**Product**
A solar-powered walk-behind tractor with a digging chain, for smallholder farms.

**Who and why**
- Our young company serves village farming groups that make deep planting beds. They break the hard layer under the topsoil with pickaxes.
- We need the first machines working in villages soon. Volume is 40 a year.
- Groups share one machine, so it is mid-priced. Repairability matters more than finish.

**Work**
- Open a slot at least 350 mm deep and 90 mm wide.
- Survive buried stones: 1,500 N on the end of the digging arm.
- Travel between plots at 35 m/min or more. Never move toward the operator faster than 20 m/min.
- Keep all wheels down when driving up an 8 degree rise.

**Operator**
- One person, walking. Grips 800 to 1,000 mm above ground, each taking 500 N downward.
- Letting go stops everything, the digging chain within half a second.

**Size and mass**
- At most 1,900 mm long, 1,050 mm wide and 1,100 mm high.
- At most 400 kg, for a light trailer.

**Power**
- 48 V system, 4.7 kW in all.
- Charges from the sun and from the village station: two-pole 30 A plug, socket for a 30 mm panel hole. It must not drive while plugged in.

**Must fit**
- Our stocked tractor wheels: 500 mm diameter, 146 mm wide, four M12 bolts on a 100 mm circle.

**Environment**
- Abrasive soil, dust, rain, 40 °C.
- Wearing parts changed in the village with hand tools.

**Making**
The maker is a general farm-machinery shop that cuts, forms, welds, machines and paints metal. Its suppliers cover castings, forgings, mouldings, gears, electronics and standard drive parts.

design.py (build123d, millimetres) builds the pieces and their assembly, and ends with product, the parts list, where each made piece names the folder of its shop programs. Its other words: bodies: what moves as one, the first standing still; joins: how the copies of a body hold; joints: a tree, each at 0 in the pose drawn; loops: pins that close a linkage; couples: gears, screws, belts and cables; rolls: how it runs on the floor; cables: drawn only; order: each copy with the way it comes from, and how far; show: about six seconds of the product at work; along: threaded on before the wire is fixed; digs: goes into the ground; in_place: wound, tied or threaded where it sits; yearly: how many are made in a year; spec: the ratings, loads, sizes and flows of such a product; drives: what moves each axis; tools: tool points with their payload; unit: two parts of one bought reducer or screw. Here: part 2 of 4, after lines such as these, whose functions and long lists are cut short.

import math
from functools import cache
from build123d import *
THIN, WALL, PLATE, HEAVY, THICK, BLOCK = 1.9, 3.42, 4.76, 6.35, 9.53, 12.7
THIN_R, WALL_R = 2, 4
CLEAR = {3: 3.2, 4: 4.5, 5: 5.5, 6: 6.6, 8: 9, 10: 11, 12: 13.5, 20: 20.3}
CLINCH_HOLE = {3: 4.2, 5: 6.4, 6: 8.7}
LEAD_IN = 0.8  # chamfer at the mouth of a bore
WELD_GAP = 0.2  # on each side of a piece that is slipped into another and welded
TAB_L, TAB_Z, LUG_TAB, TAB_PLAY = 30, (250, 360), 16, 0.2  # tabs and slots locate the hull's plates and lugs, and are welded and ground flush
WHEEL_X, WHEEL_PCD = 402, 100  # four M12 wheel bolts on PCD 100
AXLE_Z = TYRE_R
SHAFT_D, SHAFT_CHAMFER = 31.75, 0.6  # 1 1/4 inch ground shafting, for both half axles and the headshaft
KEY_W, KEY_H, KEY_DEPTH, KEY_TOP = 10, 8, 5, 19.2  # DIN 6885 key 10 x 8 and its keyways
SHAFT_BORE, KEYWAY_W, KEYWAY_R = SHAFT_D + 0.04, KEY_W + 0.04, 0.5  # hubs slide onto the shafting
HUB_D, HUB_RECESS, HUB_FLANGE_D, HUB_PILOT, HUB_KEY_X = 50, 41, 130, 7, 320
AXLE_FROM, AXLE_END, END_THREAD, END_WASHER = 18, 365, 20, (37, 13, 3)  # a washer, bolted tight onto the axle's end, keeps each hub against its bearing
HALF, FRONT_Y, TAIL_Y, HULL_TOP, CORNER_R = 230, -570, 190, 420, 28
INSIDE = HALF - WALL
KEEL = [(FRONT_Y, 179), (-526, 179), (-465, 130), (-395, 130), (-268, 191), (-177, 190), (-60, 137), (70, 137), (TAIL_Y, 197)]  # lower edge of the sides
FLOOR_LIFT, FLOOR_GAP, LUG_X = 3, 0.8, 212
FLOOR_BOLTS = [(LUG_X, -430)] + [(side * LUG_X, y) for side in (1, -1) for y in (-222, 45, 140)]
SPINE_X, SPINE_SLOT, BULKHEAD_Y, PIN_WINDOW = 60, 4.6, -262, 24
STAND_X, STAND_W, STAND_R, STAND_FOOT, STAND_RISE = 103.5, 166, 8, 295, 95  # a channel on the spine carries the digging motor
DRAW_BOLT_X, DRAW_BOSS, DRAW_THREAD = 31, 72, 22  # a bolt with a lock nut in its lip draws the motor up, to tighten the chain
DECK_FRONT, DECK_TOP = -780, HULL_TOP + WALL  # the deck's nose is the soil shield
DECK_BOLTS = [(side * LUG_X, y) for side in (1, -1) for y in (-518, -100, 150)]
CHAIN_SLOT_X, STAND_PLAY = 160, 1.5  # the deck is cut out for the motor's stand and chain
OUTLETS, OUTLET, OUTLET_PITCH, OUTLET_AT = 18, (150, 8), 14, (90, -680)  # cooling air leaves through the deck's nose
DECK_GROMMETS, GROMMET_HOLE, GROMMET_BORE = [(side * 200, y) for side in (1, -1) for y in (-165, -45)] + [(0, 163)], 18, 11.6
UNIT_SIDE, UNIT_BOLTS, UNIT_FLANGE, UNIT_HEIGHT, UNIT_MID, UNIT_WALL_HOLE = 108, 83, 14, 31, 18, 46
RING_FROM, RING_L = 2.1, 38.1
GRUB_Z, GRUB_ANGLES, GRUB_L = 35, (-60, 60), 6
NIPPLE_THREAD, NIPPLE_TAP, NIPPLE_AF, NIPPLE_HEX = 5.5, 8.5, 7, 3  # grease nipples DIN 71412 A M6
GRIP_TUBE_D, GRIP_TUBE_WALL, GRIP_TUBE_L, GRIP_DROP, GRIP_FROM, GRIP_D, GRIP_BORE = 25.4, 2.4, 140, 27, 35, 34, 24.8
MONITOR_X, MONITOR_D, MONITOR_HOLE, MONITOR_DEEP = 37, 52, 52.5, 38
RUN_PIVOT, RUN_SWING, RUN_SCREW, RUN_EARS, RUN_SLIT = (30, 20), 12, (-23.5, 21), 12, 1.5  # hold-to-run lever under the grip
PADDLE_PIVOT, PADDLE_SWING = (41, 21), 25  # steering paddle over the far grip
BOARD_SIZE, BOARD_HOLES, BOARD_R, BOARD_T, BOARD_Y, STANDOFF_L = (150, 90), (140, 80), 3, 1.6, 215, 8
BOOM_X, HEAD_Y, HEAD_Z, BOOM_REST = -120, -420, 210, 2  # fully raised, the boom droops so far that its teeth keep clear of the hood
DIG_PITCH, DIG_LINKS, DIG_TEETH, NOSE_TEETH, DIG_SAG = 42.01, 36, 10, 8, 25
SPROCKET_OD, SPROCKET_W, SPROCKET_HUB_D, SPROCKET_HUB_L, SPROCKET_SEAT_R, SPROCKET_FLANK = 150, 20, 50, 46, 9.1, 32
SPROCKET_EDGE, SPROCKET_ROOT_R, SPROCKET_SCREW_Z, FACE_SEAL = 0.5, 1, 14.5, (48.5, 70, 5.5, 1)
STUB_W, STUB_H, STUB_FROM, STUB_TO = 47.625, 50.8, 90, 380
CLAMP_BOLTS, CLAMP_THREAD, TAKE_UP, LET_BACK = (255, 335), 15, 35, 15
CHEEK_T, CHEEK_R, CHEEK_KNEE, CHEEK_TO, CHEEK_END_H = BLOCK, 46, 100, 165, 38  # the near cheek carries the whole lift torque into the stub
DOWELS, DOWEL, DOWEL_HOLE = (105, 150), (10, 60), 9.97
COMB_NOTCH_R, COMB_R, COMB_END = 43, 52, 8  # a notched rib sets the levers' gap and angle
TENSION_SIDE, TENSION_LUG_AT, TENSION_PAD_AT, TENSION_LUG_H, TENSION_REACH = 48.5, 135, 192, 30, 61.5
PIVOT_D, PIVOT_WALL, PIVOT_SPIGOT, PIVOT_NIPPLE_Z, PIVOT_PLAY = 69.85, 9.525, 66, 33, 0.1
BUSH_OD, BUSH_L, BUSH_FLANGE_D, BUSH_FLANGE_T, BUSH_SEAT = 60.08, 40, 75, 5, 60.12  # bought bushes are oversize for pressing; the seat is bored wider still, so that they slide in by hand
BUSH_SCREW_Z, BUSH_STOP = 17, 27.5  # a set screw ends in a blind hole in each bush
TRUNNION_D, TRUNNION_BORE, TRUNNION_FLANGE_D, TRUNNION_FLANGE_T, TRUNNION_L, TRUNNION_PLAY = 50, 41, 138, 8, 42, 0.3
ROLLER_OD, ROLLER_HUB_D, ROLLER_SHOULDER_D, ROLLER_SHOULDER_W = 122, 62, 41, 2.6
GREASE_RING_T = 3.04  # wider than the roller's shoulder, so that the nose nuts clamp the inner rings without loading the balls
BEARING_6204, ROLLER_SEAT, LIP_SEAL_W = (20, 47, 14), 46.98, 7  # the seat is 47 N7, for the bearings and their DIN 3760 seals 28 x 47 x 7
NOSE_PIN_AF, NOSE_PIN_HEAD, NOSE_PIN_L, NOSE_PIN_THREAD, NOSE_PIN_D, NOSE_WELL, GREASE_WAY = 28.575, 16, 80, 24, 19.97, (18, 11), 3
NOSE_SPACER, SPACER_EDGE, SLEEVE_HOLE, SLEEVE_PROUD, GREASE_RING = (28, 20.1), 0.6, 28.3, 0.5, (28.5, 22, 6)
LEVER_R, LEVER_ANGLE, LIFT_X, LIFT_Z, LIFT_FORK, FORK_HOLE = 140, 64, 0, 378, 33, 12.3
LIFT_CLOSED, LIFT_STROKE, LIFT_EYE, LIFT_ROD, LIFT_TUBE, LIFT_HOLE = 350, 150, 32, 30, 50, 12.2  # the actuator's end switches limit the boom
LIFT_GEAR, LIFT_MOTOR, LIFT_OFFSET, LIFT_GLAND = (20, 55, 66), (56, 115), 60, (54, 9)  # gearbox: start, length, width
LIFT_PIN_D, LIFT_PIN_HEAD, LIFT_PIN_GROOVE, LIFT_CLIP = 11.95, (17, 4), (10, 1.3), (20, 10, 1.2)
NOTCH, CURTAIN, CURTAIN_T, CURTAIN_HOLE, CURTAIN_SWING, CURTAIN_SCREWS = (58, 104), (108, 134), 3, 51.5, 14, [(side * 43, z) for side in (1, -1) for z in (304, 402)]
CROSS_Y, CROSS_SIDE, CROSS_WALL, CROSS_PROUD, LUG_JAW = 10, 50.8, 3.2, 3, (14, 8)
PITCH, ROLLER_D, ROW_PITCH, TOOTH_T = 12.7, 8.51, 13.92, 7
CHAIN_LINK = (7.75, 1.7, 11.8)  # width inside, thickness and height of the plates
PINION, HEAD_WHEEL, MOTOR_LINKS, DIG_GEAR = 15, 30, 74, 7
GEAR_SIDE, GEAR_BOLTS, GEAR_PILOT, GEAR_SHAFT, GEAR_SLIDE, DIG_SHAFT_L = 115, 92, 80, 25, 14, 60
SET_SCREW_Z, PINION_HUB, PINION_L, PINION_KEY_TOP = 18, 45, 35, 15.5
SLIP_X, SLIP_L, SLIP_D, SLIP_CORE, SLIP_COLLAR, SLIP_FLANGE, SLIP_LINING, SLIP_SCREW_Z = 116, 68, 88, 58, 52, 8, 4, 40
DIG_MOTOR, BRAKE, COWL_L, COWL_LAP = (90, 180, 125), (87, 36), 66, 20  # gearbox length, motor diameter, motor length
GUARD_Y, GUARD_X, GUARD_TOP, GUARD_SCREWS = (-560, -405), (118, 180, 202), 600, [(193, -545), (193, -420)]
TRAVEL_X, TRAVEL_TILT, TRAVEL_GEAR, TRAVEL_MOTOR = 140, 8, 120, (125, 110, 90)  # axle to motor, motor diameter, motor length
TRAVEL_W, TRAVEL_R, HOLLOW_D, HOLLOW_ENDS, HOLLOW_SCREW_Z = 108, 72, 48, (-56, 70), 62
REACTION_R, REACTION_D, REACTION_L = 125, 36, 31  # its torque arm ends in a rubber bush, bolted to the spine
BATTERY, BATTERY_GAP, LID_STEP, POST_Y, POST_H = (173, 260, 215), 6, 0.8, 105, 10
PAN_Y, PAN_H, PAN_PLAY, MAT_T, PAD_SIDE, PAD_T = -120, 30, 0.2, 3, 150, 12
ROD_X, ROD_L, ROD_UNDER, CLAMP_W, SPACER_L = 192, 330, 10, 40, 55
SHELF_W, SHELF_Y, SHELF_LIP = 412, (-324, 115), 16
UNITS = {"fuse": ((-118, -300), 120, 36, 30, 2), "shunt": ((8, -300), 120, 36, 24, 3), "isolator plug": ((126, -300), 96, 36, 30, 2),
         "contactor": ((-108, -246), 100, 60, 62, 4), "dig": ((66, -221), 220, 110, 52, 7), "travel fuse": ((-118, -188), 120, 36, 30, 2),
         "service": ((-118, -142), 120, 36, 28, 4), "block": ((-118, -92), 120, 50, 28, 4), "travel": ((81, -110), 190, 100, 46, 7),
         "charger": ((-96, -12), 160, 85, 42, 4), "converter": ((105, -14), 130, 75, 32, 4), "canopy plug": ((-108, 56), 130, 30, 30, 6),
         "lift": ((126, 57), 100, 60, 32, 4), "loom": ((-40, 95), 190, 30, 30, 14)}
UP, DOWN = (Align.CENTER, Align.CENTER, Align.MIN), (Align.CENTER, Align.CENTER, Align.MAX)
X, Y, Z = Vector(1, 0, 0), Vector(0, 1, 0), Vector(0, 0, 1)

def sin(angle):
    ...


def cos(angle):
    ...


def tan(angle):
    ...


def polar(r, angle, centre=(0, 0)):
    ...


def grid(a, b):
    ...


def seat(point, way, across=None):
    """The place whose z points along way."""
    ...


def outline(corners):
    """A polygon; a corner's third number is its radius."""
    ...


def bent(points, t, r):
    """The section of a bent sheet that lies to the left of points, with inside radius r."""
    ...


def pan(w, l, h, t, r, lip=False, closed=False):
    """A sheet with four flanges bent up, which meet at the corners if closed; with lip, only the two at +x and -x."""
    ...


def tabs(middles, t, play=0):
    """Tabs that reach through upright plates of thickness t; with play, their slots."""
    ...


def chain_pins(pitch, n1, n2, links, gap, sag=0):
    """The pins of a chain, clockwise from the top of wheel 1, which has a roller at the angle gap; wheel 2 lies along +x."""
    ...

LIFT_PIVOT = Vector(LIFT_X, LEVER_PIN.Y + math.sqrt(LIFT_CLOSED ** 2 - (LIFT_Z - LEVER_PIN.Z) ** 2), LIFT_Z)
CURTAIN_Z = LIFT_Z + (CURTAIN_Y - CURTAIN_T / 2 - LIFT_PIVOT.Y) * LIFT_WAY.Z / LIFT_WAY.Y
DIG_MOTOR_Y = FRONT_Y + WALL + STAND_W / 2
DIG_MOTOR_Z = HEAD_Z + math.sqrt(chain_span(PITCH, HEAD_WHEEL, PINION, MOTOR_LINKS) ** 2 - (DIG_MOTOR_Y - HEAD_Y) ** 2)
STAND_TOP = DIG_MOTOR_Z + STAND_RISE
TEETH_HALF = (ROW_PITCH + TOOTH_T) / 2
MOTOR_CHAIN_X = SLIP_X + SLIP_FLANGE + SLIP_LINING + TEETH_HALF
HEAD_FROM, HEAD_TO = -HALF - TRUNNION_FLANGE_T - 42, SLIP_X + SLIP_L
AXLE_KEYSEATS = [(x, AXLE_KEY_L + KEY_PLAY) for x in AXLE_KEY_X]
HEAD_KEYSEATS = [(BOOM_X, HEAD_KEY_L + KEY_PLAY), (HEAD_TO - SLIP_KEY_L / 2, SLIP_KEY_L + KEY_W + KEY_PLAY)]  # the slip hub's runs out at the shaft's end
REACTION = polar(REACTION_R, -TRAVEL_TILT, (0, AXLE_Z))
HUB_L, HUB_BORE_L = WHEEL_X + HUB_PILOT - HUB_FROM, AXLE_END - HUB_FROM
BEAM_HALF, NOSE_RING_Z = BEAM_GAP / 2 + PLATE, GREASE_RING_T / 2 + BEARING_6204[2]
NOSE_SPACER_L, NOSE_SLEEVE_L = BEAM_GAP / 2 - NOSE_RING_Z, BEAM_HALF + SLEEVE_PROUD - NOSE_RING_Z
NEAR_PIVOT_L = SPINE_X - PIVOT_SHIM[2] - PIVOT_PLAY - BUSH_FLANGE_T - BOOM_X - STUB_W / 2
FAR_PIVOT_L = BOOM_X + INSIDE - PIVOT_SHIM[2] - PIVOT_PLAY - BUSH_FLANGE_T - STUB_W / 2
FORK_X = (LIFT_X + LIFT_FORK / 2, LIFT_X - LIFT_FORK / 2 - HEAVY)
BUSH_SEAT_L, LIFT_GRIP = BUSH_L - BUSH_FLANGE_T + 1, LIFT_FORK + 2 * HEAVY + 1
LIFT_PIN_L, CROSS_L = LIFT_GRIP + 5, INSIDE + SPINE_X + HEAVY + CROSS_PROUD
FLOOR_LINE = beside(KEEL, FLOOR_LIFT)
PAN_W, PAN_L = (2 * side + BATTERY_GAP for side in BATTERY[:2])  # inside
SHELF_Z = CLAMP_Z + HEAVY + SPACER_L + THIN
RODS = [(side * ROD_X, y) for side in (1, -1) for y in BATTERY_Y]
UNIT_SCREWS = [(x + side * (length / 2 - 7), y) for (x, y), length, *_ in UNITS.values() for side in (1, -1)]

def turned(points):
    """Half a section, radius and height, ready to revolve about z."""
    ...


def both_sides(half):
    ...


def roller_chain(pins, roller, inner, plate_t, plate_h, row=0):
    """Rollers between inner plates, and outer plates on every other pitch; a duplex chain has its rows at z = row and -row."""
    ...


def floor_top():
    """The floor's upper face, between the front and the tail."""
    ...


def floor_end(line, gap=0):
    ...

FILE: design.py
def floor_line(gap=0):
    """The floor's underside; its rear end stops gap short of the tail wall."""
    return [(FRONT_Y + WALL, FLOOR_LINE[0][1]), *FLOOR_LINE[1:-1], floor_end(FLOOR_LINE, gap)]


def on_floor(x, y):
    """A place on the floor's underside, with z pointing inward and x to the nearer side."""
    (y0, z0), (y1, z1) = next(pair for pair in zip(FLOOR_LINE, FLOOR_LINE[1:]) if y < pair[1][0])
    return seat((x, y, z0 + (z1 - z0) * (y - y0) / (y1 - y0)), (0, z0 - z1, y1 - y0), X * x)


def make_floor():
    """It closes the motor bay and the chain case, and comes off for work on the travel motors and the slip hub; the boom's tunnel stays open below."""
    front, side, tunnel = FRONT_Y + WALL + FLOOR_GAP, INSIDE - FLOOR_GAP, BULKHEAD_Y + FLOOR_GAP
    with BuildPart() as floor:
        extrude(Plane.YZ * bent(floor_line(FLOOR_GAP), THIN, THIN_R), side, both=True)
        plan = [(SPINE_X, front), (side, front, CORNER_R), (side, TAIL_Y), (-side, TAIL_Y), (-side, tunnel), (SPINE_X, tunnel)]
        extrude(outline(plan), HULL_TOP, dir=Z, mode=Mode.INTERSECT)
        with Locations((MOTOR_CHAIN_X, HEAD_Y, 0), (TRAVEL_X, 0, 0), (0, 0, 0), (-TRAVEL_X, 0, 0)):
            Cylinder(4, AXLE_Z, align=UP, mode=Mode.SUBTRACT)  # drains
        with Locations(*[on_floor(x, y) for x, y in FLOOR_BOLTS]):
            Cylinder(CLEAR[8] / 2, 3 * THIN, mode=Mode.SUBTRACT)
    return floor.part


def spine_shape(foot):
    """What both spines have: the floor's line, tabs at each end, and holes for half axle, torque arm and cross tube; drawn in the y-z plane."""
    front, tail = foot[0][0], TAIL_Y - WALL
    with BuildSketch() as shape:
        add(outline([foot[0], *[(*p, THIN_R + THIN) for p in foot[1:-1]], foot[-1], (tail, HULL_TOP), (front, HULL_TOP)]))
        add(tabs([front - WALL / 2, tail + WALL / 2], WALL))
        with Locations((0, AXLE_Z)):
            Circle(UNIT_WALL_HOLE / 2, mode=Mode.SUBTRACT)
            with Locations(*grid(UNIT_BOLTS, UNIT_BOLTS)):
                Circle(CLEAR[10] / 2, mode=Mode.SUBTRACT)
        with Locations(REACTION):
            Circle(CLEAR[12] / 2, mode=Mode.SUBTRACT)
        with Locations((CROSS_Y + CROSS_SIDE / 2 - WELD_GAP, LIFT_Z + WELD_GAP)):  # the tube lies in the hole's lower rear corner
            RectangleRounded(CROSS_SIDE + 2 * WELD_GAP, CROSS_SIDE + 2 * WELD_GAP, 2 * CROSS_WALL, mode=Mode.SUBTRACT)
    return shape.sketch


def make_spine():
    """It runs the hull's whole length, and also carries the digging motor's stand and the near end of the boom's pivot."""
    with BuildPart() as spine:
        with BuildSketch():
            add(spine_shape(floor_top()))
            add(tabs([BULKHEAD_Y - SPINE_SLOT / 2], SPINE_SLOT - TAB_PLAY, TAB_PLAY), mode=Mode.SUBTRACT)  # the bulkhead's tabs lie on the slots' rear edges
            with Locations((HEAD_Y, HEAD_Z)):
                Circle(TRUNNION_D / 2, mode=Mode.SUBTRACT)
                with Locations(*grid(UNIT_BOLTS, UNIT_BOLTS)):
                    Circle(CLEAR[10] / 2, mode=Mode.SUBTRACT)
        extrude(amount=HEAVY)
    return spine.part


def make_far_spine():
    """It runs from the bulkhead to the tail; the actuator's rear pin goes in through its window."""
    behind = [point for point in floor_top() if point[0] > BULKHEAD_Y]
    with BuildPart() as spine:
        with BuildSketch():
            add(spine_shape([(BULKHEAD_Y, (on_floor(1, BULKHEAD_Y) * Pos(0, 0, THIN)).position.Z), *behind]))
            with Locations((LIFT_PIVOT.Y, LIFT_Z)):
                Circle(PIN_WINDOW / 2, mode=Mode.SUBTRACT)
        extrude(amount=HEAVY)
    return spine.part


def make_motor_stand():
    """A channel whose legs step onto the spine and close it to a box; the motor's flange lies on z = 0 and slides along y."""
    half, deep, bend = STAND_W / 2, STAND_X - SPINE_X, STAND_R + HEAVY
    with BuildPart() as stand:
        section = bent([(half, -deep), (half, HEAVY), (-half, HEAVY), (-half, -deep)], HEAVY, STAND_R)
        extrude(Plane.XZ.offset(-STAND_FOOT) * section, STAND_TOP - bend - STAND_FOOT, dir=Y)
        extrude(Plane.YZ * bent([(STAND_TOP, -deep), (STAND_TOP, HEAVY), (DIG_MOTOR_Z, HEAVY)], HEAVY, STAND_R), half - bend, both=True)
        with Locations((0, HULL_TOP, -deep)):
            Box(STAND_W, HULL_TOP, HEAVY, align=(Align.CENTER, Align.MAX, Align.MIN), mode=Mode.SUBTRACT)
        with BuildSketch():
            with Locations((0, DIG_MOTOR_Z)):
                SlotCenterToCenter(GEAR_SLIDE, GEAR_PILOT + 0.6, rotation=90)
                with Locations(*grid(GEAR_BOLTS, GEAR_BOLTS)):
                    SlotCenterToCenter(GEAR_SLIDE, CLEAR[10], rotation=90)
        extrude(amount=HEAVY, mode=Mode.SUBTRACT)
        with Locations(seat((0, STAND_TOP, -DRAW_BOLT_X), Y)):
            Cylinder(CLEAR[10] / 2, HEAVY, align=DOWN, mode=Mode.SUBTRACT)
    return stand.part


def make_bulkhead():
    """The back of the boom's tunnel, with a notch for the actuator; drawn in the x-z plane."""
    with BuildPart() as wall:
        with BuildSketch():
            add(outline([(-INSIDE, KEEL[4][1]), (SPINE_X, KEEL[4][1]), (SPINE_X, HULL_TOP), (-INSIDE, HULL_TOP)]))
            add([tabs([SPINE_X + HEAVY / 2], HEAVY), tabs([WALL / 2 - HALF], WALL)])
            add(tabs([-SPINE_X - HEAVY / 2], HEAVY, TAB_PLAY), mode=Mode.SUBTRACT)
            with Locations((LIFT_X, HULL_TOP)):
                SlotOverall(2 * NOTCH[1], NOTCH[0], rotation=90, mode=Mode.SUBTRACT)
            with Locations(*CURTAIN_SCREWS):
                Circle(CLINCH_HOLE[6] / 2, mode=Mode.SUBTRACT)
        extrude(amount=WALL)
    return wall.part


def make_soil_curtain():
    """Rubber that closes the notch round the actuator; its slot lets the tube swing."""
    with BuildPart() as curtain:
        with BuildSketch():
            with Locations((LIFT_X, HULL_TOP - 1 - CURTAIN[1] / 2)):
                RectangleRounded(*CURTAIN, 6)
            with Locations((LIFT_X, CURTAIN_Z + CURTAIN_SWING / 2)):
                SlotCenterToCenter(CURTAIN_SWING, CURTAIN_HOLE, rotation=90, mode=Mode.SUBTRACT)
            with Locations(*CURTAIN_SCREWS):
                Circle(CLEAR[6] / 2, mode=Mode.SUBTRACT)
        extrude(amount=CURTAIN_T)
    return curtain.part


def make_tail_wall():
    with BuildPart() as wall:
        with BuildSketch():
            add(outline([(-INSIDE, KEEL[-1][1]), (INSIDE, KEEL[-1][1]), (INSIDE, HULL_TOP), (-INSIDE, HULL_TOP)]))
            add(tabs([HALF - WALL / 2, WALL / 2 - HALF], WALL))
            add(tabs([SPINE_X + HEAVY / 2, -SPINE_X - HEAVY / 2], HEAVY, TAB_PLAY), mode=Mode.SUBTRACT)
        extrude(amount=WALL)
    return wall.part


def make_deck_lug():
    """It takes a bolt of the deck or of the floor. Origin in its tapped hole; its tab at +x is welded into the hull's side."""
    reach = INSIDE - LUG_X
    with BuildPart() as lug:
        with BuildSketch():
            add(outline([(reach, -18), (reach, 18), (-13, 13, 8), (-13, -13, 8)]))
            with Locations((reach + WALL / 2, 0)):
                Rectangle(WALL, LUG_TAB)
            Circle(8 / 2, mode=Mode.SUBTRACT)  # tapped M8
        extrude(amount=THICK)
    return lug.part


def make_cross_tube():
    with BuildPart() as tube:
        with BuildSketch():
            RectangleRounded(CROSS_SIDE, CROSS_SIDE, 2 * CROSS_WALL)
            RectangleRounded(CROSS_SIDE - 2 * CROSS_WALL, CROSS_SIDE - 2 * CROSS_WALL, CROSS_WALL, mode=Mode.SUBTRACT)
        extrude(amount=CROSS_L)
    return tube.part


def make_lift_lug():
    """Its jaws sit astride the cross tube."""
    reach, mouth, (jaw_l, jaw_w) = CROSS_Y - LIFT_PIVOT.Y, (CROSS_SIDE + TAB_PLAY) / 2, LUG_JAW
    half = [(reach, mouth), (reach + jaw_l, mouth), (reach + jaw_l, mouth + jaw_w), (reach - 4, mouth + jaw_w), (-17, 14, 12)]
    with BuildPart() as lug:
        with BuildSketch():
            add(outline(half + [(x, -y, *r) for x, y, *r in half[::-1]]))
            Circle(FORK_HOLE / 2, mode=Mode.SUBTRACT)
        extrude(amount=HEAVY)
    return lug.part


def make_deck():
    with BuildPart() as deck:
        with BuildSketch():
            add(outline([(0.5 - HALF, DECK_FRONT, 6), (HALF - 0.5, DECK_FRONT, 6), (HALF - 0.5, TAIL_Y, 3), (0.5 - HALF, TAIL_Y, 3)]))
            with Locations(((SPINE_X - STAND_PLAY + CHAIN_SLOT_X) / 2, DIG_MOTOR_Y)):
                RectangleRounded(CHAIN_SLOT_X - SPINE_X + STAND_PLAY, STAND_W + 2 * STAND_PLAY, 2, mode=Mode.SUBTRACT)
            with Locations(OUTLET_AT):
                with GridLocations(OUTLET_PITCH, 0, OUTLETS, 1):
                    SlotOverall(*OUTLET, rotation=90, mode=Mode.SUBTRACT)
            for places, hole in ((DECK_BOLTS + RODS, CLEAR[8]), (DECK_GROMMETS, GROMMET_HOLE), (GUARD_SCREWS, CLINCH_HOLE[6])):
                with Locations(*places):
                    Circle(hole / 2, mode=Mode.SUBTRACT)
        extrude(amount=WALL)
    return deck.part


def make_chain_guard():
    inner, wall, foot = GUARD_X
    with BuildPart() as guard:
        section = bent([(inner, GUARD_TOP), (wall, GUARD_TOP), (wall, DECK_TOP), (foot, DECK_TOP)], THIN, THIN_R)
        extrude(Plane.XZ.offset(-GUARD_Y[0]) * section, GUARD_Y[1] - GUARD_Y[0], dir=Y)
        with Locations(*[(x, y, DECK_TOP) for x, y in GUARD_SCREWS]):
            Cylinder(CLEAR[6] / 2, THIN, align=UP, mode=Mode.SUBTRACT)
    return guard.part


# ---------------------------------------------------------------- half axles and headshaft

def blind_thread(d, pitch, length):
    """A tapped hole along -z: the tap runs two pitches past the full thread, and the drill two more."""
    core, tap = (d - pitch) / 2, length + 2 * pitch
    drill = tap + 2 * pitch
    with BuildPart() as hole:
        revolve(turned([(0, 0), (d / 2, 0), (d / 2, -tap), (core, -tap), (core, -drill), (0, -drill - core * tan(31))]), Axis.Z)
    return hole.part


def keyed_shaft(start, end, keys):
    """Shafting along z with keyseats on its +x side."""
    with BuildPart() as shaft:
        with Locations((0, 0, start)):
            Cylinder(SHAFT_D / 2, end - start, align=UP)
        chamfer(shaft.edges().filter_by(GeomType.CIRCLE), SHAFT_CHAMFER)
        with BuildSketch(Plane.YZ.offset(SHAFT_D / 2 - KEY_DEPTH)):
            for middle, length in keys:
                with Locations((0, middle)):
                    SlotOverall(length, KEY_W, rotation=90)
        extrude(amount=KEY_H, mode=Mode.SUBTRACT)
    return shaft.part


def make_axle():
    with BuildPart() as axle:
        add(keyed_shaft(AXLE_FROM, AXLE_END, AXLE_KEYSEATS))
        with Locations((0, 0, AXLE_END)):
            add(blind_thread(12, 1.75, END_THREAD), mode=Mode.SUBTRACT)
    return axle.part


def make_headshaft():
    return keyed_shaft(HEAD_FROM, HEAD_TO, HEAD_KEYSEATS)


def keyway():
    """It is broached toward +x."""
    with BuildSketch() as shape:
        with Locations((KEY_TOP / 2, 0)):
            RectangleRounded(KEY_TOP, KEYWAY_W, KEYWAY_R)
    return shape.sketch


def make_hub_sleeve():
    with BuildPart() as sleeve:
        Cylinder(HUB_D / 2, HUB_L, align=UP)
        Cylinder(SHAFT_BORE / 2, HUB_BORE_L, align=UP, mode=Mode.SUBTRACT)
        with Locations((0, 0, HUB_BORE_L)):
            Cylinder(HUB_RECESS / 2, HUB_L, align=UP, mode=Mode.SUBTRACT)  # for the axle's end bolt
        ends = sleeve.edges().filter_by(GeomType.CIRCLE).group_by(Axis.Z)
        chamfer(ends[0] + ends[-1], LEAD_IN)
        extrude(keyway(), HUB_BORE_L, mode=Mode.SUBTRACT)
    return sleeve.part


def make_hub_flange():
    with BuildPart() as flange:
        with BuildSketch():
            Circle(HUB_FLANGE_D / 2)
            Circle(HUB_D / 2 + WELD_GAP, mode=Mode.SUBTRACT)
            with PolarLocations(WHEEL_PCD / 2, 4, start_angle=45):
                Circle(12 / 2, mode=Mode.SUBTRACT)  # tapped M12
        extrude(amount=BLOCK)
    return flange.part


def make_hub_cap():
    """Its two ribs are squeezed into the hub's recess."""
    r = HUB_RECESS / 2
    ribs = [point for z in (-4, -9) for point in ((r - 0.3, z), (r + 0.4, z), (r - 0.3, z - 3))]
    with BuildPart() as cap:
        revolve(turned([(0, 2.5), (HUB_D / 2 - 1, 2.5, 2), (HUB_D / 2 - 1, 0), (r - 0.3, 0), *ribs, (r - 2.5, -12), (r - 2.5, 0), (0, 0)]), Axis.Z)
    return cap.part


def unit_housing(nipple):
    """The three that lie inside the closed hull are greased for life, and have no nipple."""
    with BuildPart() as housing:
        with BuildSketch():
            RectangleRounded(UNIT_SIDE, UNIT_SIDE, (UNIT_SIDE - UNIT_BOLTS) / 2)
            with Locations(*grid(UNIT_BOLTS, UNIT_BOLTS)):
                Circle(6, mode=Mode.SUBTRACT)
        extrude(amount=UNIT_FLANGE)
        with Locations((0, 0, UNIT_FLANGE)):
            Cone(39.5, 37, UNIT_HEIGHT - UNIT_FLANGE, align=UP)
        if nipple:
            with Locations(seat((34, 0, 23), X)):
                Cylinder(3.5, 10, align=UP)
                Cylinder(2.2, 14, align=UP)
        Cylinder(45, 5, align=UP, mode=Mode.SUBTRACT)
        Cylinder(28, UNIT_HEIGHT, align=UP, mode=Mode.SUBTRACT)
        with Locations((0, 0, UNIT_MID)):
            Cylinder(31, 19, mode=Mode.SUBTRACT)
    return housing.part


def make_unit_housing():
    return unit_housing(True)


def make_sealed_housing():
    return unit_housing(False)


def make_unit_outer_ring():
    with BuildPart() as ring:
        with Locations((0, 0, UNIT_MID)):
            Cylinder(31, 19)
            Cylinder(20.9, 19, mode=Mode.SUBTRACT)
    return ring.part


def make_unit_inner_ring():
    with BuildPart() as ring:
        with Locations((0, 0, RING_FROM)):
            Cylinder(20.85, RING_L, align=UP)
            Cylinder(SHAFT_D / 2, RING_L, align=UP, mode=Mode.SUBTRACT)
        with Locations(*[seat((0, 0, GRUB_Z), polar(1, a)) for a in GRUB_ANGLES]):
            Cylinder(6 / 2, SHAFT_D, align=UP, mode=Mode.SUBTRACT)  # two grub screws lock it to the shaft
    return ring.part


def chain_wheel(pitch, teeth, od, seat_r, flank):
    """A sprocket's outline with a gap at +x; each flank leans by the angle flank from the gap's middle."""
    r = pitch / 2 / sin(180 / teeth)
    foot = (r - seat_r * sin(flank), seat_r * cos(flank))
    tip = polar(od / 2 - r + seat_r + 1, flank, foot)
    with BuildSketch(mode=Mode.PRIVATE) as gap:
        with BuildLine():
            ThreePointArc(foot, (r - seat_r, 0), (foot[0], -foot[1]))
            Polyline(foot, tip, (tip[0], -tip[1]), (foot[0], -foot[1]))
        make_face()
    with BuildSketch() as wheel:
        Circle(od / 2)
        with PolarLocations(0, teeth):
            add(gap.sketch, mode=Mode.SUBTRACT)
    return wheel.sketch


def duplex_wheel(teeth):
    """A row of teeth on each side of z = 0."""
    row = chain_wheel(PITCH, teeth, PITCH / sin(180 / teeth) + 5, ROLLER_D / 2 + 0.15, 30)
    with BuildPart() as wheel:
        Cylinder(PITCH / 2 / sin(180 / teeth) - 8, 2 * TEETH_HALF)
        for side in (1, -1):
            extrude(Plane.XY.offset(side * ROW_PITCH / 2) * row, TOOTH_T / 2, both=True)
    return wheel.part


def keyed_bore(bore, key_w, key_top, screw_z):
    """The bore of a bought hub, with its keyway at +x and a set screw over the key."""
    with BuildPart() as hole:
        Cylinder(bore / 2, 200)
        Box(key_top, key_w, 200, align=(Align.MIN, Align.CENTER, Align.CENTER))
        with Locations(seat((0, 0, screw_z), X)):
            Cylinder(6 / 2, 2 * bore, align=UP)
    return hole.part


def make_pinion():
    with BuildPart() as wheel:
        add(duplex_wheel(PINION))
        with Locations((0, 0, -TEETH_HALF)):
            Cylinder(PINION_HUB / 2, PINION_L, align=UP)
        add(keyed_bore(GEAR_SHAFT, 8, PINION_KEY_TOP + 0.3, SET_SCREW_Z), mode=Mode.SUBTRACT)
    return wheel.part


def make_head_sprocket():
    with BuildPart() as wheel:
        add(duplex_wheel(HEAD_WHEEL))
        Cylinder(SLIP_CORE / 2 + 0.03, 2 * TEETH_HALF, mode=Mode.SUBTRACT)
    return wheel.part


def make_slip_hub():
    """A nut and disc springs squeeze the head sprocket between two friction linings, which slip when a tooth strikes a stone."""
    r, core, collar, start = SLIP_D / 2, SLIP_CORE / 2, SLIP_COLLAR / 2, SLIP_X - MOTOR_CHAIN_X
    plate = TEETH_HALF + SLIP_LINING + 5
    springs = [(core + 4, plate), (r - 2, plate + 2), (r - 2, plate + 4.5), (core + 4, plate + 6.5)]
    nut = [(r - 4, plate + 6.5), (r - 4, plate + 15.5), (collar, plate + 15.5)]
    with BuildPart() as hub:
        revolve(turned([(0, start), (r, start), (r, -TEETH_HALF), (core, -TEETH_HALF), (core, TEETH_HALF), (r, TEETH_HALF), (r, plate),
                        *springs, *nut, (collar, start + SLIP_L), (0, start + SLIP_L)]), Axis.Z)
        add(keyed_bore(SHAFT_D, KEY_W, KEY_TOP, SLIP_SCREW_Z), mode=Mode.SUBTRACT)
    return hub.part


def chain_drive():
    """The motor chain's place and pins, and the way in which its pinion's keyway points."""
    way = Vector(0, DIG_MOTOR_Y - HEAD_Y, DIG_MOTOR_Z - HEAD_Z)
    plane = Plane(origin=(MOTOR_CHAIN_X, HEAD_Y, HEAD_Z), x_dir=way, z_dir=X)
    pins = chain_pins(PITCH, HEAD_WHEEL, PINION, MOTOR_LINKS, math.degrees(math.atan2(way.Y, way.Z)))
    x, y = max(pins)
    gaps = [polar(1, math.degrees(math.atan2(y, x - way.length)) + k * 360 / PINION) for k in range(PINION)]
    return Location(plane), pins, max((plane.x_dir * a + plane.y_dir * b for a, b in gaps), key=lambda v: v.Z)


MOTOR_CHAIN, MOTOR_PINS, MOTOR_KEY = chain_drive()


def make_motor_chain():
    return roller_chain(MOTOR_PINS, ROLLER_D, *CHAIN_LINK, ROW_PITCH / 2)


# ---------------------------------------------------------------- geared motors: each motor lies along -z

def make_dig_gearbox():
    """Its flange's face lies on z = 0."""
    length = DIG_MOTOR[0]
    with BuildPart() as case:
        with BuildSketch():
            RectangleRounded(GEAR_SIDE, GEAR_SIDE, 10)
            with Locations(*grid(GEAR_BOLTS, GEAR_BOLTS)):
                Circle(10 / 2, mode=Mode.SUBTRACT)  # tapped M10
        extrude(amount=-16)
        Cylinder(56, length, align=DOWN)
        Cylinder(GEAR_PILOT / 2, 4, align=UP)
        with Locations(seat((DRAW_BOSS, 0, -DRAW_BOLT_X), X)):
            Cylinder(12, DRAW_BOSS, align=DOWN)
            Cylinder(10 / 2, DRAW_THREAD, align=DOWN, mode=Mode.SUBTRACT)  # tapped M10, for the draw bolt
        with Locations((0, 0, -28)):
            Cylinder(46, length - 38, align=DOWN, mode=Mode.SUBTRACT)  # ring gear, round the planet carrier
        Cylinder(GEAR_SHAFT / 2 + 0.05, 60, mode=Mode.SUBTRACT)
        Cylinder(9.55, length, align=DOWN, mode=Mode.SUBTRACT)
    return case.part


def make_dig_output():
    """The planet carrier and its keyed shaft."""
    length = DIG_MOTOR[0]
    with BuildPart() as output:
        with Locations((0, 0, -29)):
            Cylinder(GEAR_SHAFT / 2, DIG_SHAFT_L + 29, align=UP)
            chamfer(output.edges().group_by(Axis.Z)[-1], 1)
            Cylinder(44, length - 40, align=DOWN)
        with Locations((0, 0, -45)):
            Cylinder(10.5, length, align=DOWN, mode=Mode.SUBTRACT)
        with BuildSketch(Plane.YZ.offset(PINION_KEY_TOP)):
            with Locations((0, DIG_SHAFT_L - 18)):
                SlotOverall(32, 8, rotation=90)
        extrude(amount=-7)
    return output.part


def stator(gear_l, d, length, fins):
    with BuildPart() as case:
        with Locations((0, 0, -gear_l)):
            Cylinder(d / 2, length, align=DOWN)
            fillet(case.edges().filter_by(GeomType.CIRCLE), 4)
            Cylinder(9.55, length, align=DOWN, mode=Mode.SUBTRACT)
        with Locations((0, 0, -gear_l - length / 2)):
            Cylinder(0.28 * d + 0.6, length - 30, mode=Mode.SUBTRACT)  # air gap
            with PolarLocations(d / 2, fins, start_angle=40, angular_range=280, endpoint=True):
                Box(0.12 * d, 0.05 * d, length, mode=Mode.SUBTRACT)  # cooling ribs
            with Locations((d / 2 - 3, 0)):
                Box(26, 44, 50)  # terminal box
    return case.part


def rotor(gear_l, d, length, tail):
    with BuildPart() as shaft:
        with Locations((0, 0, -46)):
            Cylinder(9.5, gear_l + length + tail - 46, align=DOWN)  # its front end is the first pinion
        with Locations((0, 0, -gear_l - length / 2)):
            Cylinder(0.28 * d, length - 32)
    return shaft.part


def brake(gear_l, d, length):
    """Springs close it, and 24 V lifts it."""
    with BuildPart() as piece:
        with Locations((0, 0, -gear_l - length)):
            Cylinder(BRAKE[0] / 2, BRAKE[1], align=DOWN)
            fillet(piece.edges().group_by(Axis.Z)[0], 3)
            Cylinder(9.55, BRAKE[1], align=DOWN, mode=Mode.SUBTRACT)
    return piece.part


def make_travel_gearbox():
    """The axle runs outward along z, the motor lies at +x and the torque arm at -x."""
    neck, inner = TRAVEL_MOTOR[0], SPINE_X + HEAVY - TRAVEL_X
    with BuildPart() as case:
        with BuildSketch():
            Circle(TRAVEL_R)
            Rectangle(neck, TRAVEL_MOTOR[1] + 6, align=(Align.MIN, Align.CENTER))
        extrude(amount=TRAVEL_W / 2, both=True)
        fillet(case.edges().filter_by(Axis.X), 4)
        arm = outline([(0, -40), (0, 40), (-REACTION_R, REACTION_D / 2 - 2), (-REACTION_R, 2 - REACTION_D / 2)])
        extrude(Plane.XY.offset(-TRAVEL_W / 2) * arm, 10, dir=Z)
        with Locations((-REACTION_R, 0, inner)):
            Cylinder(REACTION_D / 2, REACTION_L, align=UP)
            Cylinder(12.2 / 2, REACTION_L, align=UP, mode=Mode.SUBTRACT)
        Cylinder(47, 40, mode=Mode.SUBTRACT)
        Cylinder(HOLLOW_D / 2 + 0.05, TRAVEL_W, mode=Mode.SUBTRACT)
        with Locations(seat((0, 0, 0), X)):
            Cylinder(9.55, neck, align=UP, mode=Mode.SUBTRACT)
    return case.part


def make_travel_output():
    """The hollow shaft and its gear wheel."""
    with BuildPart() as output:
        with Locations((0, 0, HOLLOW_ENDS[0])):
            Cylinder(HOLLOW_D / 2, HOLLOW_ENDS[1] - HOLLOW_ENDS[0], align=UP)
        Cylinder(45, 38)
        add(keyed_bore(SHAFT_D, KEY_W, KEY_TOP, HOLLOW_SCREW_Z), mode=Mode.SUBTRACT)
    return output.part


def make_travel_stator():
    return stator(*TRAVEL_MOTOR, 12)


def make_travel_rotor():
    return rotor(*TRAVEL_MOTOR, BRAKE[1] - 2)


def make_travel_brake():
    return brake(*TRAVEL_MOTOR)


def make_dig_stator():
    return stator(*DIG_MOTOR, 24)


def make_dig_brake():
    return brake(*DIG_MOTOR)


def make_dig_rotor():
    """Its tail passes the brake and carries the fan."""
    gear_l, d, length = DIG_MOTOR
    with BuildPart() as shaft:
        add(rotor(*DIG_MOTOR, COWL_L - 8))
        with Locations((0, 0, -gear_l - length - BRAKE[1] - 3)):
            Cylinder(d / 2 - 15, 2, align=DOWN)
            with PolarLocations(d / 4 + 5, 9):
                Box(d / 2 - 42, 2, COWL_L - BRAKE[1] - 11, align=DOWN)
    return shaft.part

def make_dig_cowl():
    """It leads the fan's air along the motor's ribs."""
    gear_l, d, length = DIG_MOTOR
    rim, end = COWL_LAP - gear_l - length, -gear_l - length - COWL_L
    with BuildPart() as cowl:
        revolve(Plane.XZ * bent([(d / 2, rim), (d / 2, end), (0, end)], 1.5, 10), Axis.Z)
        with BuildSketch(Plane.XY.offset(end)):
            with GridLocations(0, 10, 1, 13):
                Rectangle(d, 7)
            Circle(d / 2 - 20, mode=Mode.INTERSECT)
        extrude(amount=-1.5, mode=Mode.SUBTRACT)
    return cowl.part


# ---------------------------------------------------------------- the boom's root and nose

def make_trunnion():
    """The flange lies outside the wall, under a flange bearing; the spigot points along +z into the boom's bush."""
    with BuildPart() as trunnion:
        r, bore = (TRUNNION_D - TRUNNION_PLAY) / 2, TRUNNION_BORE / 2
        revolve(turned([(bore, -TRUNNION_FLANGE_T), (TRUNNION_FLANGE_D / 2, -TRUNNION_FLANGE_T), (TRUNNION_FLANGE_D / 2, 0), (r, 0, 0.4), (r, TRUNNION_L - 1), (r - 1, TRUNNION_L), (bore, TRUNNION_L)]), Axis.Z)
        with Locations(*grid(UNIT_BOLTS, UNIT_BOLTS)):
            Cylinder(CLEAR[10] / 2, TRUNNION_FLANGE_T, align=DOWN, mode=Mode.SUBTRACT)
    return trunnion.part


def make_pivot_bush():
    with BuildPart() as bush:
        Cylinder(BUSH_FLANGE_D / 2, BUSH_FLANGE_T, align=UP)
        Cylinder(BUSH_OD / 2, BUSH_L - BUSH_FLANGE_T, align=DOWN)
        Cylinder(TRUNNION_D / 2, 2 * BUSH_L, mode=Mode.SUBTRACT)
        chamfer(bush.edges().filter_by(GeomType.CIRCLE).group_by(Axis.Z)[0], LEAD_IN)
        chamfer(bush.edges().group_by(Axis.Z)[-1].sort_by(SortBy.RADIUS)[-1], LEAD_IN)  # the flange's rim leads the shim in
        with Locations(seat((BUSH_STOP, 0, -BUSH_SCREW_Z), X)):
            Cylinder(CLEAR[6] / 2, BUSH_OD, align=UP, mode=Mode.SUBTRACT)  # for the set screw
    return bush.part


def pivot_tube(length):
    """Its spigot stops in a cheek, and its end is a seal's running face; the seat is bored in line with the other after welding."""
    r, spigot, bore, seat_r = PIVOT_D / 2, PIVOT_SPIGOT / 2, PIVOT_D / 2 - PIVOT_WALL, BUSH_SEAT / 2
    with BuildPart() as tube:
        revolve(turned([(bore, 0), (spigot - 0.5, 0), (spigot, 0.5), (spigot, CHEEK_T), (r, CHEEK_T), (r, length), (seat_r + LEAD_IN, length), (seat_r, length - LEAD_IN),
                        (seat_r, length - BUSH_SEAT_L), (bore, length - BUSH_SEAT_L)]), Axis.Z)
        with Locations(*[seat((0, 0, z), X) for z in (PIVOT_NIPPLE_Z, length - BUSH_SCREW_Z)]):
            Cylinder(6 / 2, r, align=UP, mode=Mode.SUBTRACT)  # tapped M6, for a grease nipple and the bush's set screw
    return tube.part


def make_near_pivot():
    return pivot_tube(NEAR_PIVOT_L)


def make_far_pivot():
    return pivot_tube(FAR_PIVOT_L)


def comb_notch(angle):
    with BuildSketch() as notch:
        with PolarLocations(COMB_NOTCH_R, 1, start_angle=angle):
            Rectangle(COMB_R, HEAVY + TAB_PLAY, align=(Align.MIN, Align.CENTER))
    return notch.sketch


def make_root_cheek():
    with BuildPart() as cheek:
        with BuildSketch():
            Circle(CHEEK_R)
            add(outline([(0, -CHEEK_R), (CHEEK_KNEE, -CHEEK_R, 20), (CHEEK_TO, -CHEEK_END_H / 2, 6),
                         (CHEEK_TO, CHEEK_END_H / 2, 6), (CHEEK_KNEE, CHEEK_R, 20), (0, CHEEK_R)]))
            Circle((PIVOT_SPIGOT + TAB_PLAY) / 2, mode=Mode.SUBTRACT)
            with Locations(*[(x, 0) for x in DOWELS]):
                Circle((DOWEL[0] + TAB_PLAY) / 2, mode=Mode.SUBTRACT)
            add(comb_notch(180), mode=Mode.SUBTRACT)
        extrude(amount=CHEEK_T)
    return cheek.part


def make_root_comb():
    """It lies on the back of the near pivot, in the notches of the cheek and of both levers; x along the pivot, y outward from its axis."""
    start = BOOM_X + STUB_W / 2
    with BuildPart() as comb:
        with BuildSketch():
            add(outline([(start, PIVOT_D / 2), (FORK_X[0] + HEAVY + COMB_END, PIVOT_D / 2), (FORK_X[0] + HEAVY + COMB_END, COMB_R, 4), (start, COMB_R, 4)]))
            for x, t in ((start, CHEEK_T), *[(x, HEAVY) for x in FORK_X]):
                with Locations((x + t / 2, 0)):
                    Rectangle(t + TAB_PLAY, 2 * COMB_NOTCH_R, mode=Mode.SUBTRACT)
        extrude(amount=HEAVY)
    return comb.part


def make_lift_lever():
    with BuildPart() as lever:
        with BuildSketch():
            Circle(CHEEK_R + 2)
            add(outline([(0, -CHEEK_R + 4), (LEVER_R + 18, -14, 14), (LEVER_R + 18, 14, 14), (0, CHEEK_R - 4)]))
            Circle(PIVOT_D / 2 + WELD_GAP, mode=Mode.SUBTRACT)
            with Locations((LEVER_R, 0)):
                Circle(FORK_HOLE / 2, mode=Mode.SUBTRACT)
            add(comb_notch(BOOM_REST - LEVER_ANGLE), mode=Mode.SUBTRACT)
        extrude(amount=HEAVY)
    return lever.part


def make_stub():
    """Solid bar; two dowels locate the cheeks on it, and two bolts clamp the beam's near side to it."""
    with BuildPart() as stub:
        with BuildSketch(Plane.YZ.offset(STUB_FROM)):
            Rectangle(STUB_H, STUB_W)
        extrude(amount=STUB_TO - STUB_FROM)
        with Locations(*[seat((x, 0, -STUB_W / 2), -Z) for x in CLAMP_BOLTS]):
            add(blind_thread(10, 1.5, CLAMP_THREAD), mode=Mode.SUBTRACT)
        with Locations(*[(x, 0) for x in DOWELS]):
            Cylinder(DOWEL_HOLE / 2, STUB_W, mode=Mode.SUBTRACT)
    return stub.part


def tension_block(foot, hole):
    """Origin on the tension screw's axis; the edge at +x is welded on."""
    with BuildPart() as block:
        with BuildSketch():
            rise = TENSION_SIDE - TENSION_REACH
            add(outline([(foot, -TENSION_LUG_H / 2), (foot, TENSION_LUG_H / 2), (rise, TENSION_LUG_H / 2, 8), (rise, -TENSION_LUG_H / 2, 8)]))
            if hole:
                Circle(12 / 2, mode=Mode.SUBTRACT)  # tapped M12
        extrude(amount=BLOCK)
    return block.part


def make_tension_lug():
    return tension_block(TENSION_SIDE - STUB_W / 2 - CHEEK_T, True)


def make_tension_pad():
    return tension_block(TENSION_SIDE - STUB_W / 2 - PLATE, False)


def digging_wheel(teeth, od, hub_d):
    """A sprocket for the digging chain, with a hub on each side."""
    with BuildPart() as wheel:
        extrude(chain_wheel(DIG_PITCH, teeth, od, SPROCKET_SEAT_R, SPROCKET_FLANK), SPROCKET_W / 2, both=True)
        Cylinder(hub_d / 2, SPROCKET_HUB_L)
        circles = wheel.edges().filter_by(GeomType.CIRCLE).filter_by(lambda e: e.is_closed).sort_by(Axis.Z)
        fillet(circles[1:-1], SPROCKET_ROOT_R)
        chamfer(wheel.edges().group_by(Axis.Z)[0] + wheel.edges().group_by(Axis.Z)[-1], SPROCKET_EDGE)
    return wheel.part


def make_digging_sprocket():
    """Two set screws on its key keep it clear of the pivots' ends."""
    with BuildPart() as wheel:
        add(digging_wheel(DIG_TEETH, SPROCKET_OD, SPROCKET_HUB_D))
        Cylinder(SHAFT_BORE / 2, SPROCKET_HUB_L, mode=Mode.SUBTRACT)
        chamfer(wheel.edges(Select.LAST).filter_by(GeomType.CIRCLE), LEAD_IN)
        extrude(keyway(), SPROCKET_HUB_L, both=True, mode=Mode.SUBTRACT)
        with Locations(*[seat((0, 0, side * SPROCKET_SCREW_Z), X) for side in (1, -1)]):
            Cylinder(6 / 2, SPROCKET_HUB_D, align=UP, mode=Mode.SUBTRACT)  # tapped M6
    return wheel.part


def make_face_seal():
    """It is stretched over the sprocket's hub and flings the spoil off; the pivot's end, at z = 0, presses its lip back."""
    (bore, od, width, reach), hub = FACE_SEAL, SPROCKET_HUB_D / 2
    with BuildPart() as seal:
        revolve(turned([(bore / 2, -width), (od / 2, -width), (od / 2, -1.5), (od / 2 - 1, -1.5), (od / 2 - 1, 1.5 - width), (hub + 3, 1.5 - width),
                        (hub + 7, reach), (hub + 5.5, reach), (hub + 2.5, -1.5), (bore / 2, -1.5)]), Axis.Z)
    return seal.part


def make_nose_roller():
    """Its teeth keep the chain on. The near bearing is pressed against the shoulder, the far one by both its rings against the grease ring, and a seal after each."""
    bore, end, step = ROLLER_SEAT / 2, SPROCKET_HUB_L / 2, ROLLER_SHOULDER_W / 2
    half = [(0, end), (bore + LEAD_IN, end), (bore, end - LEAD_IN), (bore, step), (ROLLER_SHOULDER_D / 2, step)]
    with BuildPart() as roller:
        add(digging_wheel(NOSE_TEETH, ROLLER_OD, ROLLER_HUB_D))
        revolve(turned(both_sides(half)), Axis.Z, mode=Mode.SUBTRACT)
    return roller.part


def make_lip_seal():
    """Its flat side lies on z = 0; the sprung lip faces the soil, so that fresh grease pushes the old out."""
    r, outer, w = NOSE_SPACER[0] / 2, BEARING_6204[1] / 2, LIP_SEAL_W
    ring = [(outer - 0.6, 0), (outer, 0.7), (outer, w), (outer - 2.5, w), (outer - 2.5, 2)]
    lip = [(r + 2, 2), (r + 2.8, 5), (r + 2.2, 6.6), (r + 1.6, 6.6), (r, 5), (r + 1.2, 1.4), (r, 0.7), (r, 0.3), (r + 1.5, 0)]
    with BuildPart() as seal:
        revolve(turned(ring + lip), Axis.Z)
    return seal.part


def ring(outer, inner, length):
    with BuildPart() as piece:
        Cylinder(outer / 2, length, align=UP)
        Cylinder(inner / 2, length, align=UP, mode=Mode.SUBTRACT)
    return piece.part


def seal_sleeve(length):
    """It clamps a bearing's inner ring at z = 0, and a seal runs on it."""
    with BuildPart() as sleeve:
        add(ring(*NOSE_SPACER, length))
        chamfer(sleeve.edges().group_by(Axis.Z)[0].sort_by(SortBy.RADIUS)[-1], SPACER_EDGE)
    return sleeve.part


def make_nose_spacer():
    return seal_sleeve(NOSE_SPACER_L)


def make_nose_sleeve():
    return seal_sleeve(NOSE_SLEEVE_L)


def make_grease_ring():
    """It parts the inner rings, and its gap lets the grease from the pin into both bearings."""
    outer, inner, gap = GREASE_RING
    with BuildPart() as piece:
        add(ring(outer, inner, GREASE_RING_T))
        Box(outer, gap, GREASE_RING_T, align=(Align.MIN, Align.CENTER, Align.MIN), mode=Mode.SUBTRACT)
    return piece.part


def make_nose_pin():
    """A hexagon head on a bearing seat that ends in an M20 x 1.5 thread; a well in the head shields the grease nipple."""
    well, floor = NOSE_WELL[0] / 2, NOSE_PIN_HEAD - NOSE_WELL[1]
    tap, end = floor - NIPPLE_TAP, -BEAM_HALF - GREASE_WAY
    with BuildPart() as pin:
        with BuildSketch():
            RegularPolygon(NOSE_PIN_AF / 2, 6, major_radius=False)
        extrude(amount=NOSE_PIN_HEAD)
        Cylinder(NOSE_PIN_D / 2, NOSE_PIN_L, align=DOWN)
        chamfer(pin.edges().group_by(Axis.Z)[0], 1.2)
        revolve(turned([(0, NOSE_PIN_HEAD), (well, NOSE_PIN_HEAD), (well, floor), (3, floor), (3, tap), (2.5, tap), (2.5, end), (0, end - 2.5 * tan(31))]), Axis.Z, mode=Mode.SUBTRACT)  # tapped M6
        with Locations(seat((0, 0, -BEAM_HALF), X)):
            Cylinder(GREASE_WAY / 2, NOSE_PIN_D, align=UP, mode=Mode.SUBTRACT)
    return pin.part


# ---------------------------------------------------------------- boom lift: the rear pin lies along y at the origin

def make_actuator_housing():
    (start, length, width), top = LIFT_GEAR, LIFT_CLOSED - 25
    with BuildPart() as housing:
        with BuildSketch(Plane.XY.offset(start)):
            with Locations((-LIFT_OFFSET / 2, 0)):
                SlotCenterToCenter(LIFT_OFFSET, width)
        extrude(amount=length)  # gearbox
        fillet(housing.edges().group_by(Axis.Z)[0] + housing.edges().group_by(Axis.Z)[-1], 2.5)
        Box(LIFT_EYE, LIFT_EYE, start + 2, align=UP)
        with Locations(seat((0, 0, 0), Y)):
            Cylinder(LIFT_EYE / 2, LIFT_EYE)
            Cylinder(LIFT_HOLE / 2, LIFT_EYE, mode=Mode.SUBTRACT)
        with Locations((-LIFT_GLAND[0], 0, LIFT_GLAND[1])):
            Cylinder(5, start, align=UP)  # cable gland
        with Locations((0, 0, top)):
            Cylinder(LIFT_TUBE / 2, top - start - length, align=DOWN)
            Cylinder(LIFT_TUBE / 2 + 1.5, 14, align=DOWN)  # end cap with the wiper
        with Locations((0, 0, start + length - 2)):
            Cylinder(LIFT_ROD / 2 + 0.15, LIFT_CLOSED, align=UP, mode=Mode.SUBTRACT)
    return housing.part


def make_actuator_motor():
    with BuildPart() as motor:
        with Locations((-LIFT_OFFSET, 0, sum(LIFT_GEAR[:2]))):
            Cylinder(LIFT_MOTOR[0] / 2, LIFT_MOTOR[1], align=UP)
        fillet(motor.edges().group_by(Axis.Z)[-1], 3)
    return motor.part


def make_actuator_rod():
    start = sum(LIFT_GEAR[:2])
    with BuildPart() as rod:
        with Locations((0, 0, start)):
            Cylinder(LIFT_ROD / 2, LIFT_CLOSED + LIFT_ROD / 2 - start, align=UP)
        chamfer(rod.edges().group_by(Axis.Z)[-1], 2)
        with Locations(seat((0, 0, LIFT_CLOSED), Y)):
            Cylinder(LIFT_HOLE / 2, 2 * LIFT_EYE, mode=Mode.SUBTRACT)
    return rod.part


def make_lift_pin():
    r, head, groove = LIFT_PIN_D / 2, LIFT_PIN_HEAD[0] / 2, LIFT_PIN_GROOVE[0] / 2
    far, tip = LIFT_GRIP + LIFT_PIN_GROOVE[1], LIFT_PIN_L
    with BuildPart() as pin:
        revolve(turned([(0, LIFT_PIN_HEAD[1]), (head, LIFT_PIN_HEAD[1]), (head, 0), (r, 0), (r, -LIFT_GRIP), (groove, -LIFT_GRIP), (groove, -far), (r, -far), (r, 1 - tip), (r - 1, -tip), (0, -tip)]), Axis.Z)
    return pin.part


def make_e_clip():
    with BuildPart() as clip:
        add(ring(*LIFT_CLIP))
        Box(11, 8.3, 3, align=(Align.MIN, Align.CENTER, Align.CENTER), mode=Mode.SUBTRACT)
    return clip.part


# ---------------------------------------------------------------- batteries and electrics

def make_battery_pan():
    return pan(PAN_W + 2 * THIN, PAN_L + 2 * THIN, PAN_H, THIN, THIN_R)


def make_battery_mat():
    with BuildPart() as mat:
        with BuildSketch():
            RectangleRounded(PAN_W - 2 * THIN_R, PAN_L - 2 * THIN_R, 6)
        extrude(amount=MAT_T)
    return mat.part


def make_battery():
    with BuildPart() as battery:
        with BuildSketch():
            RectangleRounded(BATTERY[0] - 2 * LID_STEP, BATTERY[1] - 2 * LID_STEP, 5)
        extrude(amount=BATTERY[2] - 22)
        with BuildSketch(Plane.XY.offset(BATTERY[2] - 22)):
            RectangleRounded(*BATTERY[:2], 6)
        extrude(amount=22)  # lid
        with Locations((0, POST_Y, BATTERY[2]), (0, -POST_Y, BATTERY[2])):
            Cylinder(9, POST_H, align=UP)
    return battery.part


def make_battery_pad():
    """Foam between two batteries takes up their tolerance, and keeps them from chafing."""
    with BuildPart() as pad:
        with BuildSketch():
            RectangleRounded(PAD_SIDE, PAD_SIDE, 6)
        extrude(amount=PAD_T)
    return pad.part


def make_battery_clamp():
    with BuildPart() as clamp:
        with BuildSketch():
            RectangleRounded(2 * ROD_X + 28, CLAMP_W, 8)
            with Locations((ROD_X, 0), (-ROD_X, 0)):
                Circle(CLEAR[8] / 2, mode=Mode.SUBTRACT)
        extrude(amount=HEAVY)
    return clamp.part


def make_shelf():
    """Aluminium, which spreads the controllers' heat; its top lies on z = 0."""
    with BuildPart() as shelf:
        with Locations(seat((0, sum(SHELF_Y) / 2, 0), -Z, Y)):
            add(pan(SHELF_Y[1] - SHELF_Y[0], SHELF_W, SHELF_LIP, THIN, THIN_R, lip=True))
        for places, hole in ((RODS, CLEAR[8]), (UNIT_SCREWS, CLINCH_HOLE[5])):
            with Locations(*places):
                Cylinder(hole / 2, THIN, align=DOWN, mode=Mode.SUBTRACT)
    return shelf.part


def terminal(name, k):
    """The top of a unit's k-th terminal."""
    (x, y), length, width, height, count = UNITS[name]
    return Vector(x + (k - (count - 1) / 2) * (length - 36) / count, y - (width / 2 - 14) * (width > 40), SHELF_Z + height + 8)


def electrical_unit(name):
    """A bought electrical unit on a base with two ears."""
    (x, y), length, width, height, count = UNITS[name]
    with BuildPart() as unit:
        with BuildSketch():
            RectangleRounded(length, width, 4)
            with Locations((length / 2 - 7, 0), (7 - length / 2, 0)):
                Circle(CLEAR[5] / 2, mode=Mode.SUBTRACT)
        extrude(amount=4)
        with BuildSketch():
            RectangleRounded(length - 30, width - 2, 3)
        extrude(amount=height)
        with Locations(*[terminal(name, k) - Vector(x, y, SHELF_Z) for k in range(count)]):
            Cylinder(5, 8, align=DOWN)
        if width > 70:
            with Locations(*[(0, v, height) for v in range(32 - width // 2, width // 2 - 6, 8)]):
                Box(length, 4, 10, align=DOWN, mode=Mode.SUBTRACT)  # cooling fins
    return unit.part


def make_board():
    with BuildPart() as board:
        with BuildSketch():
            RectangleRounded(*BOARD_SIZE, BOARD_R)
            with Locations(*grid(*BOARD_HOLES)):
                Circle(CLEAR[3] / 2, mode=Mode.SUBTRACT)
        extrude(amount=BOARD_T)
    return board.part


def make_control_body():
    """The collar of a 22 mm control seats on z = 0."""
    with BuildPart() as body:
        Cylinder(29.5 / 2, 11, align=UP)
        fillet(body.edges().group_by(Axis.Z)[-1], 1.2)
        Cylinder(22 / 2, 13, align=DOWN)
        with Locations((0, 0, 11)):
            Cylinder(9.15, 12, mode=Mode.SUBTRACT)
    return body.part


def make_control_contacts():
    with BuildPart() as contacts:
        with Locations((0, 0, -13)):
            Box(29.5, 29.5, 6, align=DOWN)
        with Locations((5, 0, -19), (-5, 0, -19)):
            Box(9.7, 38, 28, align=DOWN)
    return contacts.part


def make_stop_head():
    with BuildPart() as head:
        with Locations((0, 0, 20)):
            Cylinder(20, 19, align=UP)
            fillet(head.edges().group_by(Axis.Z)[-1], 9)
            Cylinder(9, 10, align=DOWN)
    return head.part


def control_knob(width, length, height):
    with BuildPart() as knob:
        with Locations((0, 0, 11)):
            Cylinder(9, 5.9, align=DOWN)
            Cylinder(12, 4, align=UP)
        with BuildSketch(Plane.XY.offset(15)):
            RectangleRounded(width, length, width / 2 - 0.2)
        extrude(amount=height)
    return knob.part


def make_switch_key():
    return control_knob(3, 22, 24)


def make_selector_grip():
    return control_knob(8, 23, 13)


def make_travel_knob():
    return control_knob(22, 23, 14)


def make_monitor():
    """A round panel meter with a bar for the charge that is left; its bezel seats on z = 0."""
    with BuildPart() as meter:
        Cylinder(MONITOR_D / 2 + 3, 6, align=UP)
        fillet(meter.edges().group_by(Axis.Z)[-1], 2)
        Cylinder(MONITOR_D / 2, MONITOR_DEEP, align=DOWN)
        with Locations((0, 0, 6)):
            Box(38, 20, 1, align=DOWN, mode=Mode.SUBTRACT)  # display
    return meter.part


def threaded_fitting(thread, af, height, bore):
    """A gland or socket: a hexagon and a domed nut outside, its thread along -z."""
    with BuildPart() as fitting:
        with BuildSketch():
            RegularPolygon(af / 2, 6, major_radius=False)
        extrude(amount=5)
        Cylinder(af / 2 - 0.5, height, align=UP)
        fillet(fitting.edges().group_by(Axis.Z)[-1], 3)
        Cylinder(thread / 2, 12, align=DOWN)
        if bore:
            Cylinder(bore / 2, 3 * height, mode=Mode.SUBTRACT)
    return fitting.part


def grommet(hole, bore, t):
    with BuildPart() as piece:
        r, lip = hole / 2, hole / 2 + 3
        revolve(turned([(bore / 2, -3), (r - 0.5, -3), (r + 1.2, 0), (r, 0), (r, t), (lip, t), (lip, t + 2), (bore / 2, t + 2)]), Axis.Z)
    return piece.part


def bar_switch():
    """A switch case that clamps round the grip tube, which lies along z."""
    with BuildPart() as switch:
        with Locations((0, 0, 12)):
            Cylinder(18, 18, align=UP)
            with Locations((0, 28)):
                Box(24, 26, 18, align=UP)
            with Locations((0, RUN_SCREW[0] + 1.5)):
                Box(RUN_EARS, 16, 18, align=UP)
                Box(RUN_SLIT, 24, 18, align=UP, mode=Mode.SUBTRACT)
            Cylinder(GRIP_TUBE_D / 2, 18, align=UP, mode=Mode.SUBTRACT)
        with Locations(seat((0, *RUN_SCREW), X)):
            Cylinder(CLEAR[5] / 2, RUN_EARS, align=UP, mode=Mode.SUBTRACT)
            Cylinder(5 / 2, RUN_EARS, align=DOWN, mode=Mode.SUBTRACT)  # tapped M5
    return switch.part


def make_run_switch():
    with BuildPart() as switch:
        add(bar_switch())
        with Locations((0, 32, 12)):
            Box(12.4, 22, 18, align=UP, mode=Mode.SUBTRACT)
        with Locations(seat((0, *RUN_PIVOT), X)):
            Cylinder(2, 24)
    return switch.part


def make_steering_switch():
    with BuildPart() as switch:
        add(bar_switch())
        with Locations(seat((0, *PADDLE_PIVOT), Y)):
            Cylinder(3, 7.2, align=UP)
            with Locations((0, 0, 7.2)):
                Cylinder(5, 1.5, align=UP)
    return switch.part


def make_steering_paddle():
    """The thumb swings it to either side, which slows one wheel and speeds the other."""
    y, z = PADDLE_PIVOT
    with BuildPart() as paddle:
        extrude(Plane.XZ.offset(-y - 0.1) * outline([(-9, z - 9, 8), (9, z - 9, 8), (7, z + 30), (16, z + 52, 5), (-16, z + 52, 5), (-7, z + 30)]), 7, dir=Y)
        with Locations(seat((0, y, z), Y)):
            Cylinder(3.05, 8, align=UP, mode=Mode.SUBTRACT)
    return paddle.part


def make_run_lever():
    y, z = RUN_PIVOT
    with BuildPart() as lever:
        extrude(Plane.YZ * outline([(y - 6, z - 6, 5), (y + 6, z - 6, 5), (y + 8, z + 20), (y + 18, z + 112, 2), (y + 11, z + 112, 2), (y - 1, z + 20)]), 6, both=True)
        with Locations(seat((0, y, z), X)):
            Cylinder(2.05, 24, mode=Mode.SUBTRACT)
    return lever.part


# ---------------------------------------------------------------- standard parts

HEXAGON = {4: (7, 2.8, 3.2, 5), 5: (8, 3.5, 4.7, 6.2), 6: (10, 4, 5.2, 7), 8: (13, 5.3, 6.8, 9.2), 10: (16, 6.4, 8.4, 11.4), 12: (18, 7.5, 10.8, 14.4)}  # across flats; head, nut and lock nut heights
BUTTON = {3: (5.6, 2.4, 2), 4: (7.6, 2.2, 2.5), 5: (9.5, 2.75, 3), 6: (10.5, 3.3, 4)}  # head diameter and height, key


def hexagon(af, height):
    with BuildPart() as piece:
        with BuildSketch():
            RegularPolygon(af / 2, 6, major_radius=False)
        extrude(amount=height)
    return piece.part


def bolt(d, length):
    with BuildPart() as piece:
        Cylinder(d / 2, length, align=DOWN)
        chamfer(piece.edges().group_by(Axis.Z)[0], 0.6)
        add(hexagon(*HEXAGON[d][:2]))
    return piece.part


def nut(d, af, height, insert=0):
    with BuildPart() as piece:
        add(hexagon(af, height))
        if insert:
            with Locations((0, 0, height)):
                Cone(0.47 * af, 0.4 * af, insert - height, align=UP)
        Cylinder(d / 2, 3 * height, align=UP, mode=Mode.SUBTRACT)
    return piece.part


def lock_nut(d):
    return nut(d, HEXAGON[d][0], *HEXAGON[d][2:])


def screw(d, length):
    head, height, key = BUTTON[d]
    with BuildPart() as piece:
        revolve(turned([(0, -length), (d / 2 - 0.4, -length), (d / 2, 0.4 - length), (d / 2, 0), (head / 2, 0), (head / 2, 0.2 * height), (0.4 * head, 0.65 * height), (0.62 * key, height), (0, height)]), Axis.Z)
        with BuildSketch(Plane.XY.offset(height)):
            RegularPolygon(key / 2, 6, major_radius=False)
        extrude(amount=-0.6 * height, mode=Mode.SUBTRACT)
    return piece.part
